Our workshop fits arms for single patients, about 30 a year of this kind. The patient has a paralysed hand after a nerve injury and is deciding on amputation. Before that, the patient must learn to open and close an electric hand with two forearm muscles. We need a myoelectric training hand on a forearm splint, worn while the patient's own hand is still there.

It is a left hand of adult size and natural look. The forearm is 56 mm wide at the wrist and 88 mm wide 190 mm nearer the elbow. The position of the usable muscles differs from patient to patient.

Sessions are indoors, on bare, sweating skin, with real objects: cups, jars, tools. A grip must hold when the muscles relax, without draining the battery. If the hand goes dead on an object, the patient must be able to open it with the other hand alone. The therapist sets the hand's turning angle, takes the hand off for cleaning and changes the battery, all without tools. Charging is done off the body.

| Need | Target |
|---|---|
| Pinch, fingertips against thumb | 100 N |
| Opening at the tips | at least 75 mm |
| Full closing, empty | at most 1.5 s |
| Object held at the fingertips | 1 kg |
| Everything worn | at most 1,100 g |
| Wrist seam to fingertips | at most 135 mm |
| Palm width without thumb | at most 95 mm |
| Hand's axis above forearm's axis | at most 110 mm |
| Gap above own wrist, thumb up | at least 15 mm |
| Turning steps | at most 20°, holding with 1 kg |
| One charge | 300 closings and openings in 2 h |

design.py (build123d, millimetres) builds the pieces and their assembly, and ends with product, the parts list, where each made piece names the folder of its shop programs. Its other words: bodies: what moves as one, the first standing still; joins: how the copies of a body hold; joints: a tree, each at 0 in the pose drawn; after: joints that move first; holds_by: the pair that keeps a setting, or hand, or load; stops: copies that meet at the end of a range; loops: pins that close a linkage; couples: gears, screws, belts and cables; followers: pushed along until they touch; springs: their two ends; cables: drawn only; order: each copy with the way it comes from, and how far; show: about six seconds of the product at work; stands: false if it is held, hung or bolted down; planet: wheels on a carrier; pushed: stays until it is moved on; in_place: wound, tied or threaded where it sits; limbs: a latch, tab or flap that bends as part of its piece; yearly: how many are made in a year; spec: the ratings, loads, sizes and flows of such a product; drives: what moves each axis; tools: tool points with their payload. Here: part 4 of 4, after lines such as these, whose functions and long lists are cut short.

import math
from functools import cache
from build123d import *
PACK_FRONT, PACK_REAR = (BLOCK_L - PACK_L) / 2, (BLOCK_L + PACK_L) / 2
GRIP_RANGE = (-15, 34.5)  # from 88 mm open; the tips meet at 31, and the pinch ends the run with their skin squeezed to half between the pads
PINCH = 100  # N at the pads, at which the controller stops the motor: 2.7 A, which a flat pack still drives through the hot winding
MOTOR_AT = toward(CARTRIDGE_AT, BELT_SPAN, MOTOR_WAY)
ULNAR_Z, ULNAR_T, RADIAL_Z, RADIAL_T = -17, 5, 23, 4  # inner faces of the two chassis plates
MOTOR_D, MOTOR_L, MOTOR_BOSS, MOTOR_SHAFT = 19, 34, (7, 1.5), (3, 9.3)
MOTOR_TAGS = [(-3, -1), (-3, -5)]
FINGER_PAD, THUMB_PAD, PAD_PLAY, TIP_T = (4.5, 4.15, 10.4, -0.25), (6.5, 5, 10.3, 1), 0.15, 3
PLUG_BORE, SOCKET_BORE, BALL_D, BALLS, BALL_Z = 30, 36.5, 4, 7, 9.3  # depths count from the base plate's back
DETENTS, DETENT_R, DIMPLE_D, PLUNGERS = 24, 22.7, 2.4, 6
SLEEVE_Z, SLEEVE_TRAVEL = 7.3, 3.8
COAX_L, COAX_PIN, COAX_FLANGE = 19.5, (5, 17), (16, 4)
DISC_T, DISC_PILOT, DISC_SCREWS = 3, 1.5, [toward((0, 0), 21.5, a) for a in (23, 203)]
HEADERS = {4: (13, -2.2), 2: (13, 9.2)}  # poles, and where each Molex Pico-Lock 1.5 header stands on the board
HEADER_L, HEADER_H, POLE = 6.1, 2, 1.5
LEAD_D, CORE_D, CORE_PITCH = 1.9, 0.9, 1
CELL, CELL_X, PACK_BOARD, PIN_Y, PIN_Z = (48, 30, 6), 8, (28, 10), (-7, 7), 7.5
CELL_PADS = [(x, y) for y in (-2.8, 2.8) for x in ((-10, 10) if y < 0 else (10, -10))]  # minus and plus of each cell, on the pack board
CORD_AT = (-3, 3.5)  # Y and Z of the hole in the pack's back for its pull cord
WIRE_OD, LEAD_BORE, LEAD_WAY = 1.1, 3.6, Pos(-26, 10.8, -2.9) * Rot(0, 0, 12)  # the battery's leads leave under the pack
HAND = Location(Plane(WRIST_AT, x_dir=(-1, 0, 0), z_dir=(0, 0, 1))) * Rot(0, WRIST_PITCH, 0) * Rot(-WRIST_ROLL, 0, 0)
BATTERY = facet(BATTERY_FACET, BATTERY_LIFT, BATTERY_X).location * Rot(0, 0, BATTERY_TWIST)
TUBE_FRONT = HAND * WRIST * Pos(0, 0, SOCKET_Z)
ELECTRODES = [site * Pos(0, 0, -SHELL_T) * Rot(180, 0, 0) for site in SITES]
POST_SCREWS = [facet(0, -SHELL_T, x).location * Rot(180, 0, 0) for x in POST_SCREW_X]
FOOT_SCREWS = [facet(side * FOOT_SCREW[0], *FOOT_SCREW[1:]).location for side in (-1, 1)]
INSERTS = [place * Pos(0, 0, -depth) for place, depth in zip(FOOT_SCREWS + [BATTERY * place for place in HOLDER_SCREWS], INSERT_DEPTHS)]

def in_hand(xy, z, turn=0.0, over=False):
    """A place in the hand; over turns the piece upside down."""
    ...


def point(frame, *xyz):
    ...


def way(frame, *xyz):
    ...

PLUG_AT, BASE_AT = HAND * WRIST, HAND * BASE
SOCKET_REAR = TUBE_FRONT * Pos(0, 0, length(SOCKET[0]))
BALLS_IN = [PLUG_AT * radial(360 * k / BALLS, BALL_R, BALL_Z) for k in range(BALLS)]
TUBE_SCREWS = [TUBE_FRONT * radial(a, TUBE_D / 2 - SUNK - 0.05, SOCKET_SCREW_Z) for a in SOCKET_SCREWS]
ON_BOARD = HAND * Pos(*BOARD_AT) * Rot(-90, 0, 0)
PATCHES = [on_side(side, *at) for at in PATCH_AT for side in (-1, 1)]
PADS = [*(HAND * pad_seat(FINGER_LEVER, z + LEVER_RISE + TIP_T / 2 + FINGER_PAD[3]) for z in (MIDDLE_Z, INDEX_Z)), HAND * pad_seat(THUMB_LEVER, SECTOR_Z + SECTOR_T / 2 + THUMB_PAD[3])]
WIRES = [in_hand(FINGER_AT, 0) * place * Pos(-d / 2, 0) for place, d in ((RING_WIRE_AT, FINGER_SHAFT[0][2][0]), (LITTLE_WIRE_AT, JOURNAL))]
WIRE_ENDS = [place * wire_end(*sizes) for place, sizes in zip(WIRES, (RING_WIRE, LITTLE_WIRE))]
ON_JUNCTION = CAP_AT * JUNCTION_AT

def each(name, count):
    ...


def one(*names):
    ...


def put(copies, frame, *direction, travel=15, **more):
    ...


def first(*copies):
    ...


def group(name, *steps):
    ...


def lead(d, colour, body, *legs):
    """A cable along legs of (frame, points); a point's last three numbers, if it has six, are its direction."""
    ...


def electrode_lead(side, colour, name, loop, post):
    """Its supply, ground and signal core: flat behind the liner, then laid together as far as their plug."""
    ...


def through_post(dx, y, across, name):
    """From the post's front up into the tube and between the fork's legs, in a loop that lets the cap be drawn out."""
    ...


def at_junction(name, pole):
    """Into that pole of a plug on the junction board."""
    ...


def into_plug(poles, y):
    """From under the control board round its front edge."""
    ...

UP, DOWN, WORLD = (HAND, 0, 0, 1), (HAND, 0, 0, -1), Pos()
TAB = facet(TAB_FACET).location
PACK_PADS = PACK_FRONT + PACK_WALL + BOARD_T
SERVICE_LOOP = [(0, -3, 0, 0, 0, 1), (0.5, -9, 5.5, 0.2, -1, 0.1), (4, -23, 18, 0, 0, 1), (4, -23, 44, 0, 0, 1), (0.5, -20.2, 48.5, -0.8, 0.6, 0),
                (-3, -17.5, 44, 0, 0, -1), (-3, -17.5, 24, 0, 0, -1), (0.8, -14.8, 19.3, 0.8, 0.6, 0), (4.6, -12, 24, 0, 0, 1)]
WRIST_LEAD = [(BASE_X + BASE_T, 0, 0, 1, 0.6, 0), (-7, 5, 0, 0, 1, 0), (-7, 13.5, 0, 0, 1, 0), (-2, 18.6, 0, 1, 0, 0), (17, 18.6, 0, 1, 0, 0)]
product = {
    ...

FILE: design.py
    # Rails: 7.4 V, 2.9 A and 3.3 A peak, from two protected cells through the pack board's 4 A fuse, the holder's pins, the red and the pale lead,
    #   the junction board and the wrist's coaxial connector to the control board; 3.3 V, 20 mA, from that board's regulator for its controller;
    #   3.3 V, 2 mA, from the junction board's regulator for the electrodes, each behind a resistor that passes 15 mA into a short.
    # Motor: the control board's bridge, on the two-pole lead. The controller pulses it at 100 kHz and holds the current to 2.9 A; a comparator
    #   on its shunt chops at 3.3 A. A run ends at the pinch's current, or after 2 s. The backlock is its brake and needs no current.
    # Sensors: two electrodes, on the blue and the grey three-core lead to the junction board; their signals cross the wrist to the controller's inputs.
    # Stop: the latching button under the back of the hand switches bridge and controller off the supply, and on again; pulling the pack cuts everything.
    "cables": [
        lead(WIRE_OD, "red", "splint", (BATTERY, [(-30.5, PIN_Y[1], PIN_Z - 0.6, 0, 0.1, -1), (-30, 9, 1.5)]),
             (BATTERY * LEAD_WAY, [(1, 0.8, 0, 1, 0, 0), (24, 0.8, 0, 1, 0, 0)]),
             (WORLD, [(127, -10, 77), (138, 0, 81), (151, 0, 85), (159, -14, 84), (162, -30, 77), (161, -44, 62), (153, -50, 49), (137, -51, 39), (116, -49, 39),
                      (93, -44, 46), (79, -39, 52), (62, -29, 62), (46, -15, 69), (43, -6, 72)]), *through_post(-1.1, -1.1, -0.7, "battery"), at_junction("battery", 1)),
        lead(WIRE_OD, "#e9e2cf", "splint", (BATTERY, [(-30.5, PIN_Y[0], PIN_Z - 0.6, 0, 0.3, -1), (-31, -2.5, 0), (-30.5, 4, -2.4)]),
             (BATTERY * LEAD_WAY, [(1, -0.8, 0, 1, 0, 0), (26, -0.8, 0, 1, 0, 0)]),
             (WORLD, [(131, -15, 79), (148, -20, 80), (160, -31, 71), (164, -45, 56), (152, -51, 41), (135, -51, 34), (112, -49, 35), (90, -45, 43), (75, -39, 50),
                      (58, -30, 59), (43, -17, 66), (40, -6, 70)]), *through_post(1.1, -1.1, -2.2, "battery"), at_junction("battery", 0)),
        lead(LEAD_D, "#d8603a", "splint", (BATTERY, [(PACK_REAR - 2, *CORD_AT, 1, 0, 0), (PACK_REAR + 1, *CORD_AT, 1, 0, -0.1)]),
             (WORLD, [(160, -42, 63), (167, -43, 65), (171, -41, 72)])),  # the cord by which the pack is drawn out, potted in its case
        *electrode_lead(-1, "#3b62b5", "open", [(-18, -19, 41), (-32, -16, 44), (-44, -12, 49), (-53, -4, 55), (-50, 7, 57), (-36, 14, 55), (-16, 16, 55),
                                                (12, 15, 62), (35, 7, 70)], (-1.1, 1.1, -5)),
        *electrode_lead(1, "#8d8d92", "close", [(-21, 20, 35), (-46, 18, 35), (-59, 19, 40), (-64, 25, 46), (-56, 30, 51), (-31, 26, 54), (8, 20, 59),
                                                (34, 10, 67)], (1.1, 1.1, 5)),
        *(lead(CORE_D, colour, "splint", (SOCKET_REAR * Pos(POLE * (k - 1.5), 0, DISC_T + COAX_FLANGE[1]), SERVICE_LOOP), at_junction("wrist", k))
          for k, colour in enumerate(("red", "black", "grey", "blue"))),
        *(lead(CORE_D, colour, "palm", (HAND * Pos(0, 0, -HEADERS[4][1] - y), WRIST_LEAD), into_plug(4, y))
          for colour, y in zip(("blue", "grey", "black", "red"), (POLE * (k - 1.5) for k in range(4)))),
        *(lead(CORE_D, colour, "palm", (in_hand(MOTOR_AT, ULNAR_Z), [(x - 0.2, y, MOTOR_L + 2, -1, 0, 0)]),
               (HAND, [(-3.5 - k, -14.5, 16.5, -0.6, 0.5, -0.6), (-4.4 - k, -4, 7, 0, 1, -0.5), (-4.4 - k, 8, -1, 0, 1, -0.6),
                       (0.5, 18.6, -5 - 1.2 * k, 1, 0, -0.2), (17, 18.6, -6.5 - 1.2 * k, 1, 0, -0.1)]),
               into_plug(2, POLE * (k - 0.5)))
          for k, (colour, (x, y)) in enumerate(zip(("red", "black"), MOTOR_TAGS))),
        *(lead(1.2, colour, "splint", (BATTERY, [(CELL_X - CELL[0] / 2, y, PIN_Z + z), (PACK_PADS, y, PIN_Z + z)])) for colour, (y, z) in zip(2 * ("black", "red"), CELL_PADS)),
    ],
    "order": [
        # The cartridge is filled from its output end, open side up, and the ulnar plate shuts it
        first("Gear head-1"), put(one("Output bearing outer", "Output bearing inner"), *DOWN), put("Output pinion-1", *UP, travel=20),
        group("carrier", first("Planet carrier-1"), put(each("Planet pin", 3), *DOWN)), put("@carrier", *DOWN), put("Ring gear-1", *DOWN, travel=20),
        *(step for k in (1, 2, 3) for step in (group(f"planet {k}", first(f"Planet-{k}"), put(f"Planet bush-{k}", *DOWN)), put(f"@planet {k}", *DOWN))),
        group("backlock", first("Backlock housing-1"), put(one("Backlock bearing outer", "Backlock bearing inner"), *DOWN, travel=20), put("Sun gear-1", *UP, travel=20),
              put("Friction ring-1", *DOWN)),
        put("@backlock", *DOWN), put("Backlock output-1", *DOWN, travel=20), put("Backlock coil-1", *DOWN, travel=20),
        group("driver", first("Backlock driver-1"), put("Driver ring-1", *UP), put(each("Roller pin", 3), *DOWN)), put("@driver", *DOWN, travel=20),
        put(each("Roller bush", 3), *DOWN), *(put(copy, *DOWN) for copy in each("Roller", 3)), put("Thrust washer-1", *DOWN),
        group("ulnar side", first("Ulnar plate-1"), put(["Bush-1", "Bush-2", "Spring anchor-1"], *UP),
              group("sun", first("Friction sun-1"), put(one("Sun bearing outer", "Sun bearing inner"), *DOWN)), put("@sun", *UP),
              put(one("Motor case", "Motor rotor"), *UP), put(each("Motor screw", 3), *DOWN),
              put("Motor pulley-1", *DOWN), put("Belt-1", *DOWN), put("Sun pulley-1", *DOWN),  # the motor's screws stay easy until the rollers steady the sun and the belt is taken up
              put("Release pin-1", *UP, travel=20), put("Release spring-1", *DOWN), put("Release button-1", *DOWN)),
        put("@ulnar side", *DOWN, travel=45),  # pressed on the sun's own end, so that its bearing is spared
        group("cover", first("Belt cover-1"), put("Release catch-1", *UP), put("Catch spring-1", *UP)),
        put("@cover", *DOWN), put(each("Cover screw", 3), *DOWN),  # with the catch's tab held in
        put("Thumb pillar-1", *UP), put("Layshaft-1", *UP),
        group("digits", first("Sector-1"), put("Link-1", *DOWN), put("Link pin-1", *DOWN),
              group("thumb", first("Thumb lever-1"), put("Thumb bush-1", *DOWN), put("Thumb bush-2", *UP), put("Thumb pad-1", PADS[2], 1, 0, 0)), put("@thumb", *UP), put("Spring pin-1", *DOWN)),
        put("Stop arm-1", *UP), put("Finger shaft-1", *UP, travel=20),
        *(put(copy, place, 1, 0, 0) for copy, place in zip(one("Ring finger wire", "Little finger wire") + each("Wire pad", 2), WIRES + WIRE_ENDS)),
        put("Finger lever-1", *UP, travel=30), put("Middle spacer-1", *UP, travel=25), put("@digits", *UP, travel=30), put("Return spring-1", *DOWN, travel=5),
        put(one("Thumb spacer", "Wheel"), *UP), put("Finger lever-2", *UP), put(each("Tip pad", 2), PADS[0], 1, 0, 0),
        group("radial side", first("Radial plate-1"), put(["Bush-3", "Bush-4", "Bush-5"], *DOWN)), put("@radial side", *UP), put(each("Head screw", 3), *UP),
        put("Pillar washer-1", *DOWN), put("Pillar screw-1", *DOWN), put("Pillar washer-2", *UP), put("Pillar screw-2", *UP),
        put("Base plate-1", PLUG_AT), put(each("Base screw", 4), PLUG_AT), put(each("Board rail", 2), ON_BOARD), put(each("Rail screw", 2), PLUG_AT),
        group("board", first("Control board-1"), put(one("Wrist header", "Motor header"), ON_BOARD), put(one("Stop switch", "Stop button"), ON_BOARD)),
        put("@board", ON_BOARD),
        put("Board cover-1", ON_BOARD), put(each("Board screw", 4), ON_BOARD), put("Coaxial socket-1", PLUG_AT), put(one("Wrist lead plug", "Motor lead plug"), HAND, 1, 0, 0, travel=6),
        put("Wrist plug-1", PLUG_AT, travel=20), put(each("Plug screw", 3), PLUG_AT, travel=25),
        *({"put": [copy], "path": [[-5 * v for v in way(place, 0, 0, 1)], [15 * v for v in way(PLUG_AT, 0, 0, 1)]]} for copy, place in zip(each("Lock ball", BALLS), BALLS_IN)),
        put("Sleeve spring-1", PLUG_AT, travel=20), put("Lock sleeve-1", PLUG_AT), put("Circlip-1", PLUG_AT),
        put("Inner hand-1", BASE_AT, travel=130), put("Glove-1", BASE_AT, travel=130),
        group("splint", first("Shell-1"), *(put(copy, place) for copy, place in zip(each("Insert", 4), INSERTS)),
              put("Bracket-1", WORLD), *(put(copy, place) for copy, place in zip(each("Foot screw", 2), FOOT_SCREWS)),
              group("holder", first("Battery holder-1"), put(each("Contact pin", 2), BATTERY, 1, 0, 0)), put("@holder", BATTERY, 0.4, -0.3, 1), put(each("Holder screw", 2), BATTERY),
              group("tube", first("Wrist socket-1"), group("plunger", first("Plunger body-1", "Plunger ball-1")), put("@plunger", TUBE_FRONT),
                    *(put([f"Plunger body-{k}", f"Plunger ball-{k}"], TUBE_FRONT) for k in range(2, PLUNGERS + 1)),
                    put("Connector disc-1", TUBE_FRONT), put(each("Disc screw", 2), TUBE_FRONT), put("Coaxial plug-1", TUBE_FRONT, travel=25),
                    put("Wrist tube-1", TUBE_FRONT, travel=30), *(put(copy, place) for copy, place in zip(each("Tube screw", 4), TUBE_SCREWS)),
                    put("Cuff-1", BASE_AT, travel=70)),
              put("@tube", WORLD), put("Stiffener-1", TUBE_FRONT, travel=50), put(each("Post screw", 2), POST_SCREWS[0], travel=45),
              put("Liner-1", WORLD, 0, 0, -1, travel=80), put("Edge pad-1", WORLD),
              *(put(copy, place) for copy, place in zip(each("Hook patch", 4), PATCHES)),
              *(step for k, place in enumerate(ELECTRODES, 1) for step in (
                  group(f"electrode {k}", first(f"Electrode face-{k}"), put(each("Electrode contact", 6)[3 * k - 3:3 * k], place),
                        put(f"Electrode board-{k}", place, 0, 0, -1), put(f"Electrode housing-{k}", place, 0, 0, -1)),
                  put(f"@electrode {k}", place), put(f"Window patch-{k}", place, 0, 0, -1))),
              put("Liner facing-1", WORLD, 0, 0, -1, travel=80), put("Elbow tab-1", TAB, 0, 0, -1),  # over the electrodes' leads
              # The three leads, which are soldered to holder and electrodes on the bench, go up the post by their plugs
              {"put": ["Cable tie-1"], "in_place": "tied"}, put("Release fork-1", TUBE_FRONT, travel=100),
              group("cap", first("Tube cap-1"), put(each("Cap insert", 2), ON_JUNCTION),
                    group("junction", first("Junction board-1"), put(["Tube header-1", "Battery header-1", *each("Electrode header", 2)], ON_JUNCTION)),
                    put("@junction", ON_JUNCTION), put(each("Junction screw", 2), ON_JUNCTION),
                    put(["Tube lead plug-1", "Battery lead plug-1", *each("Electrode lead plug", 2)], ON_JUNCTION, 1, 0, 0, travel=6)),
              put("@cap", TUBE_FRONT, travel=45), put("Cap screw-1", TUBE_FRONT),
              *({"put": [copy], "in_place": "wound"} for copy in one("Wrist strap", "Middle strap", "Elbow strap")),
              group("pack", first("Battery case-1"), put(["Pack board-1", "Cell-2"], BATTERY, 0, 0, -1), put("Cell-1", BATTERY, 0, 0, -1), put("Battery lid-1", BATTERY, 0, 0, -1)),
              put("@pack", BATTERY, 1, 0, 0, travel=65)),
        # The fork's button is held in while the hand is pushed home
        put("@splint", PLUG_AT, travel=30, aside={"Lock sleeve-1": [SLEEVE_TRAVEL * v for v in way(BASE_AT, 0, 0, 1)],
                                                  **{copy: [-1.1 * v for v in way(place, 0, 0, 1)] for copy, place in zip(each("Lock ball", BALLS), BALLS_IN)}}),
    ],
    "show": [{"move": {"grip": GRIP_RANGE[0]}, "seconds": 0.8}, {"move": {"grip": GRIP_RANGE[1]}, "seconds": 1.2}, {"move": {"wrist": 45}, "seconds": 1},
             {"move": {"grip": GRIP_RANGE[0]}, "seconds": 1.2}, {"move": {"wrist": 0}, "seconds": 1}, {"move": {"grip": 0}, "seconds": 0.8}],
    "stands": False,  # it is worn on the forearm
    "spec": {
        "grams": 975,
        "volts": 7.4,
        "loads": [{"on": copy, "newtons": PINCH * abs(share), "at": point(place, sizes[2], 0, 0), "way": way(place, 0, math.copysign(1, share), 0)}
                  for copy, share, place, sizes in zip((*each("Tip pad", 2), "Thumb pad-1"), (0.5, 0.5, -1), PADS, (FINGER_PAD, FINGER_PAD, THUMB_PAD))],
    },
}
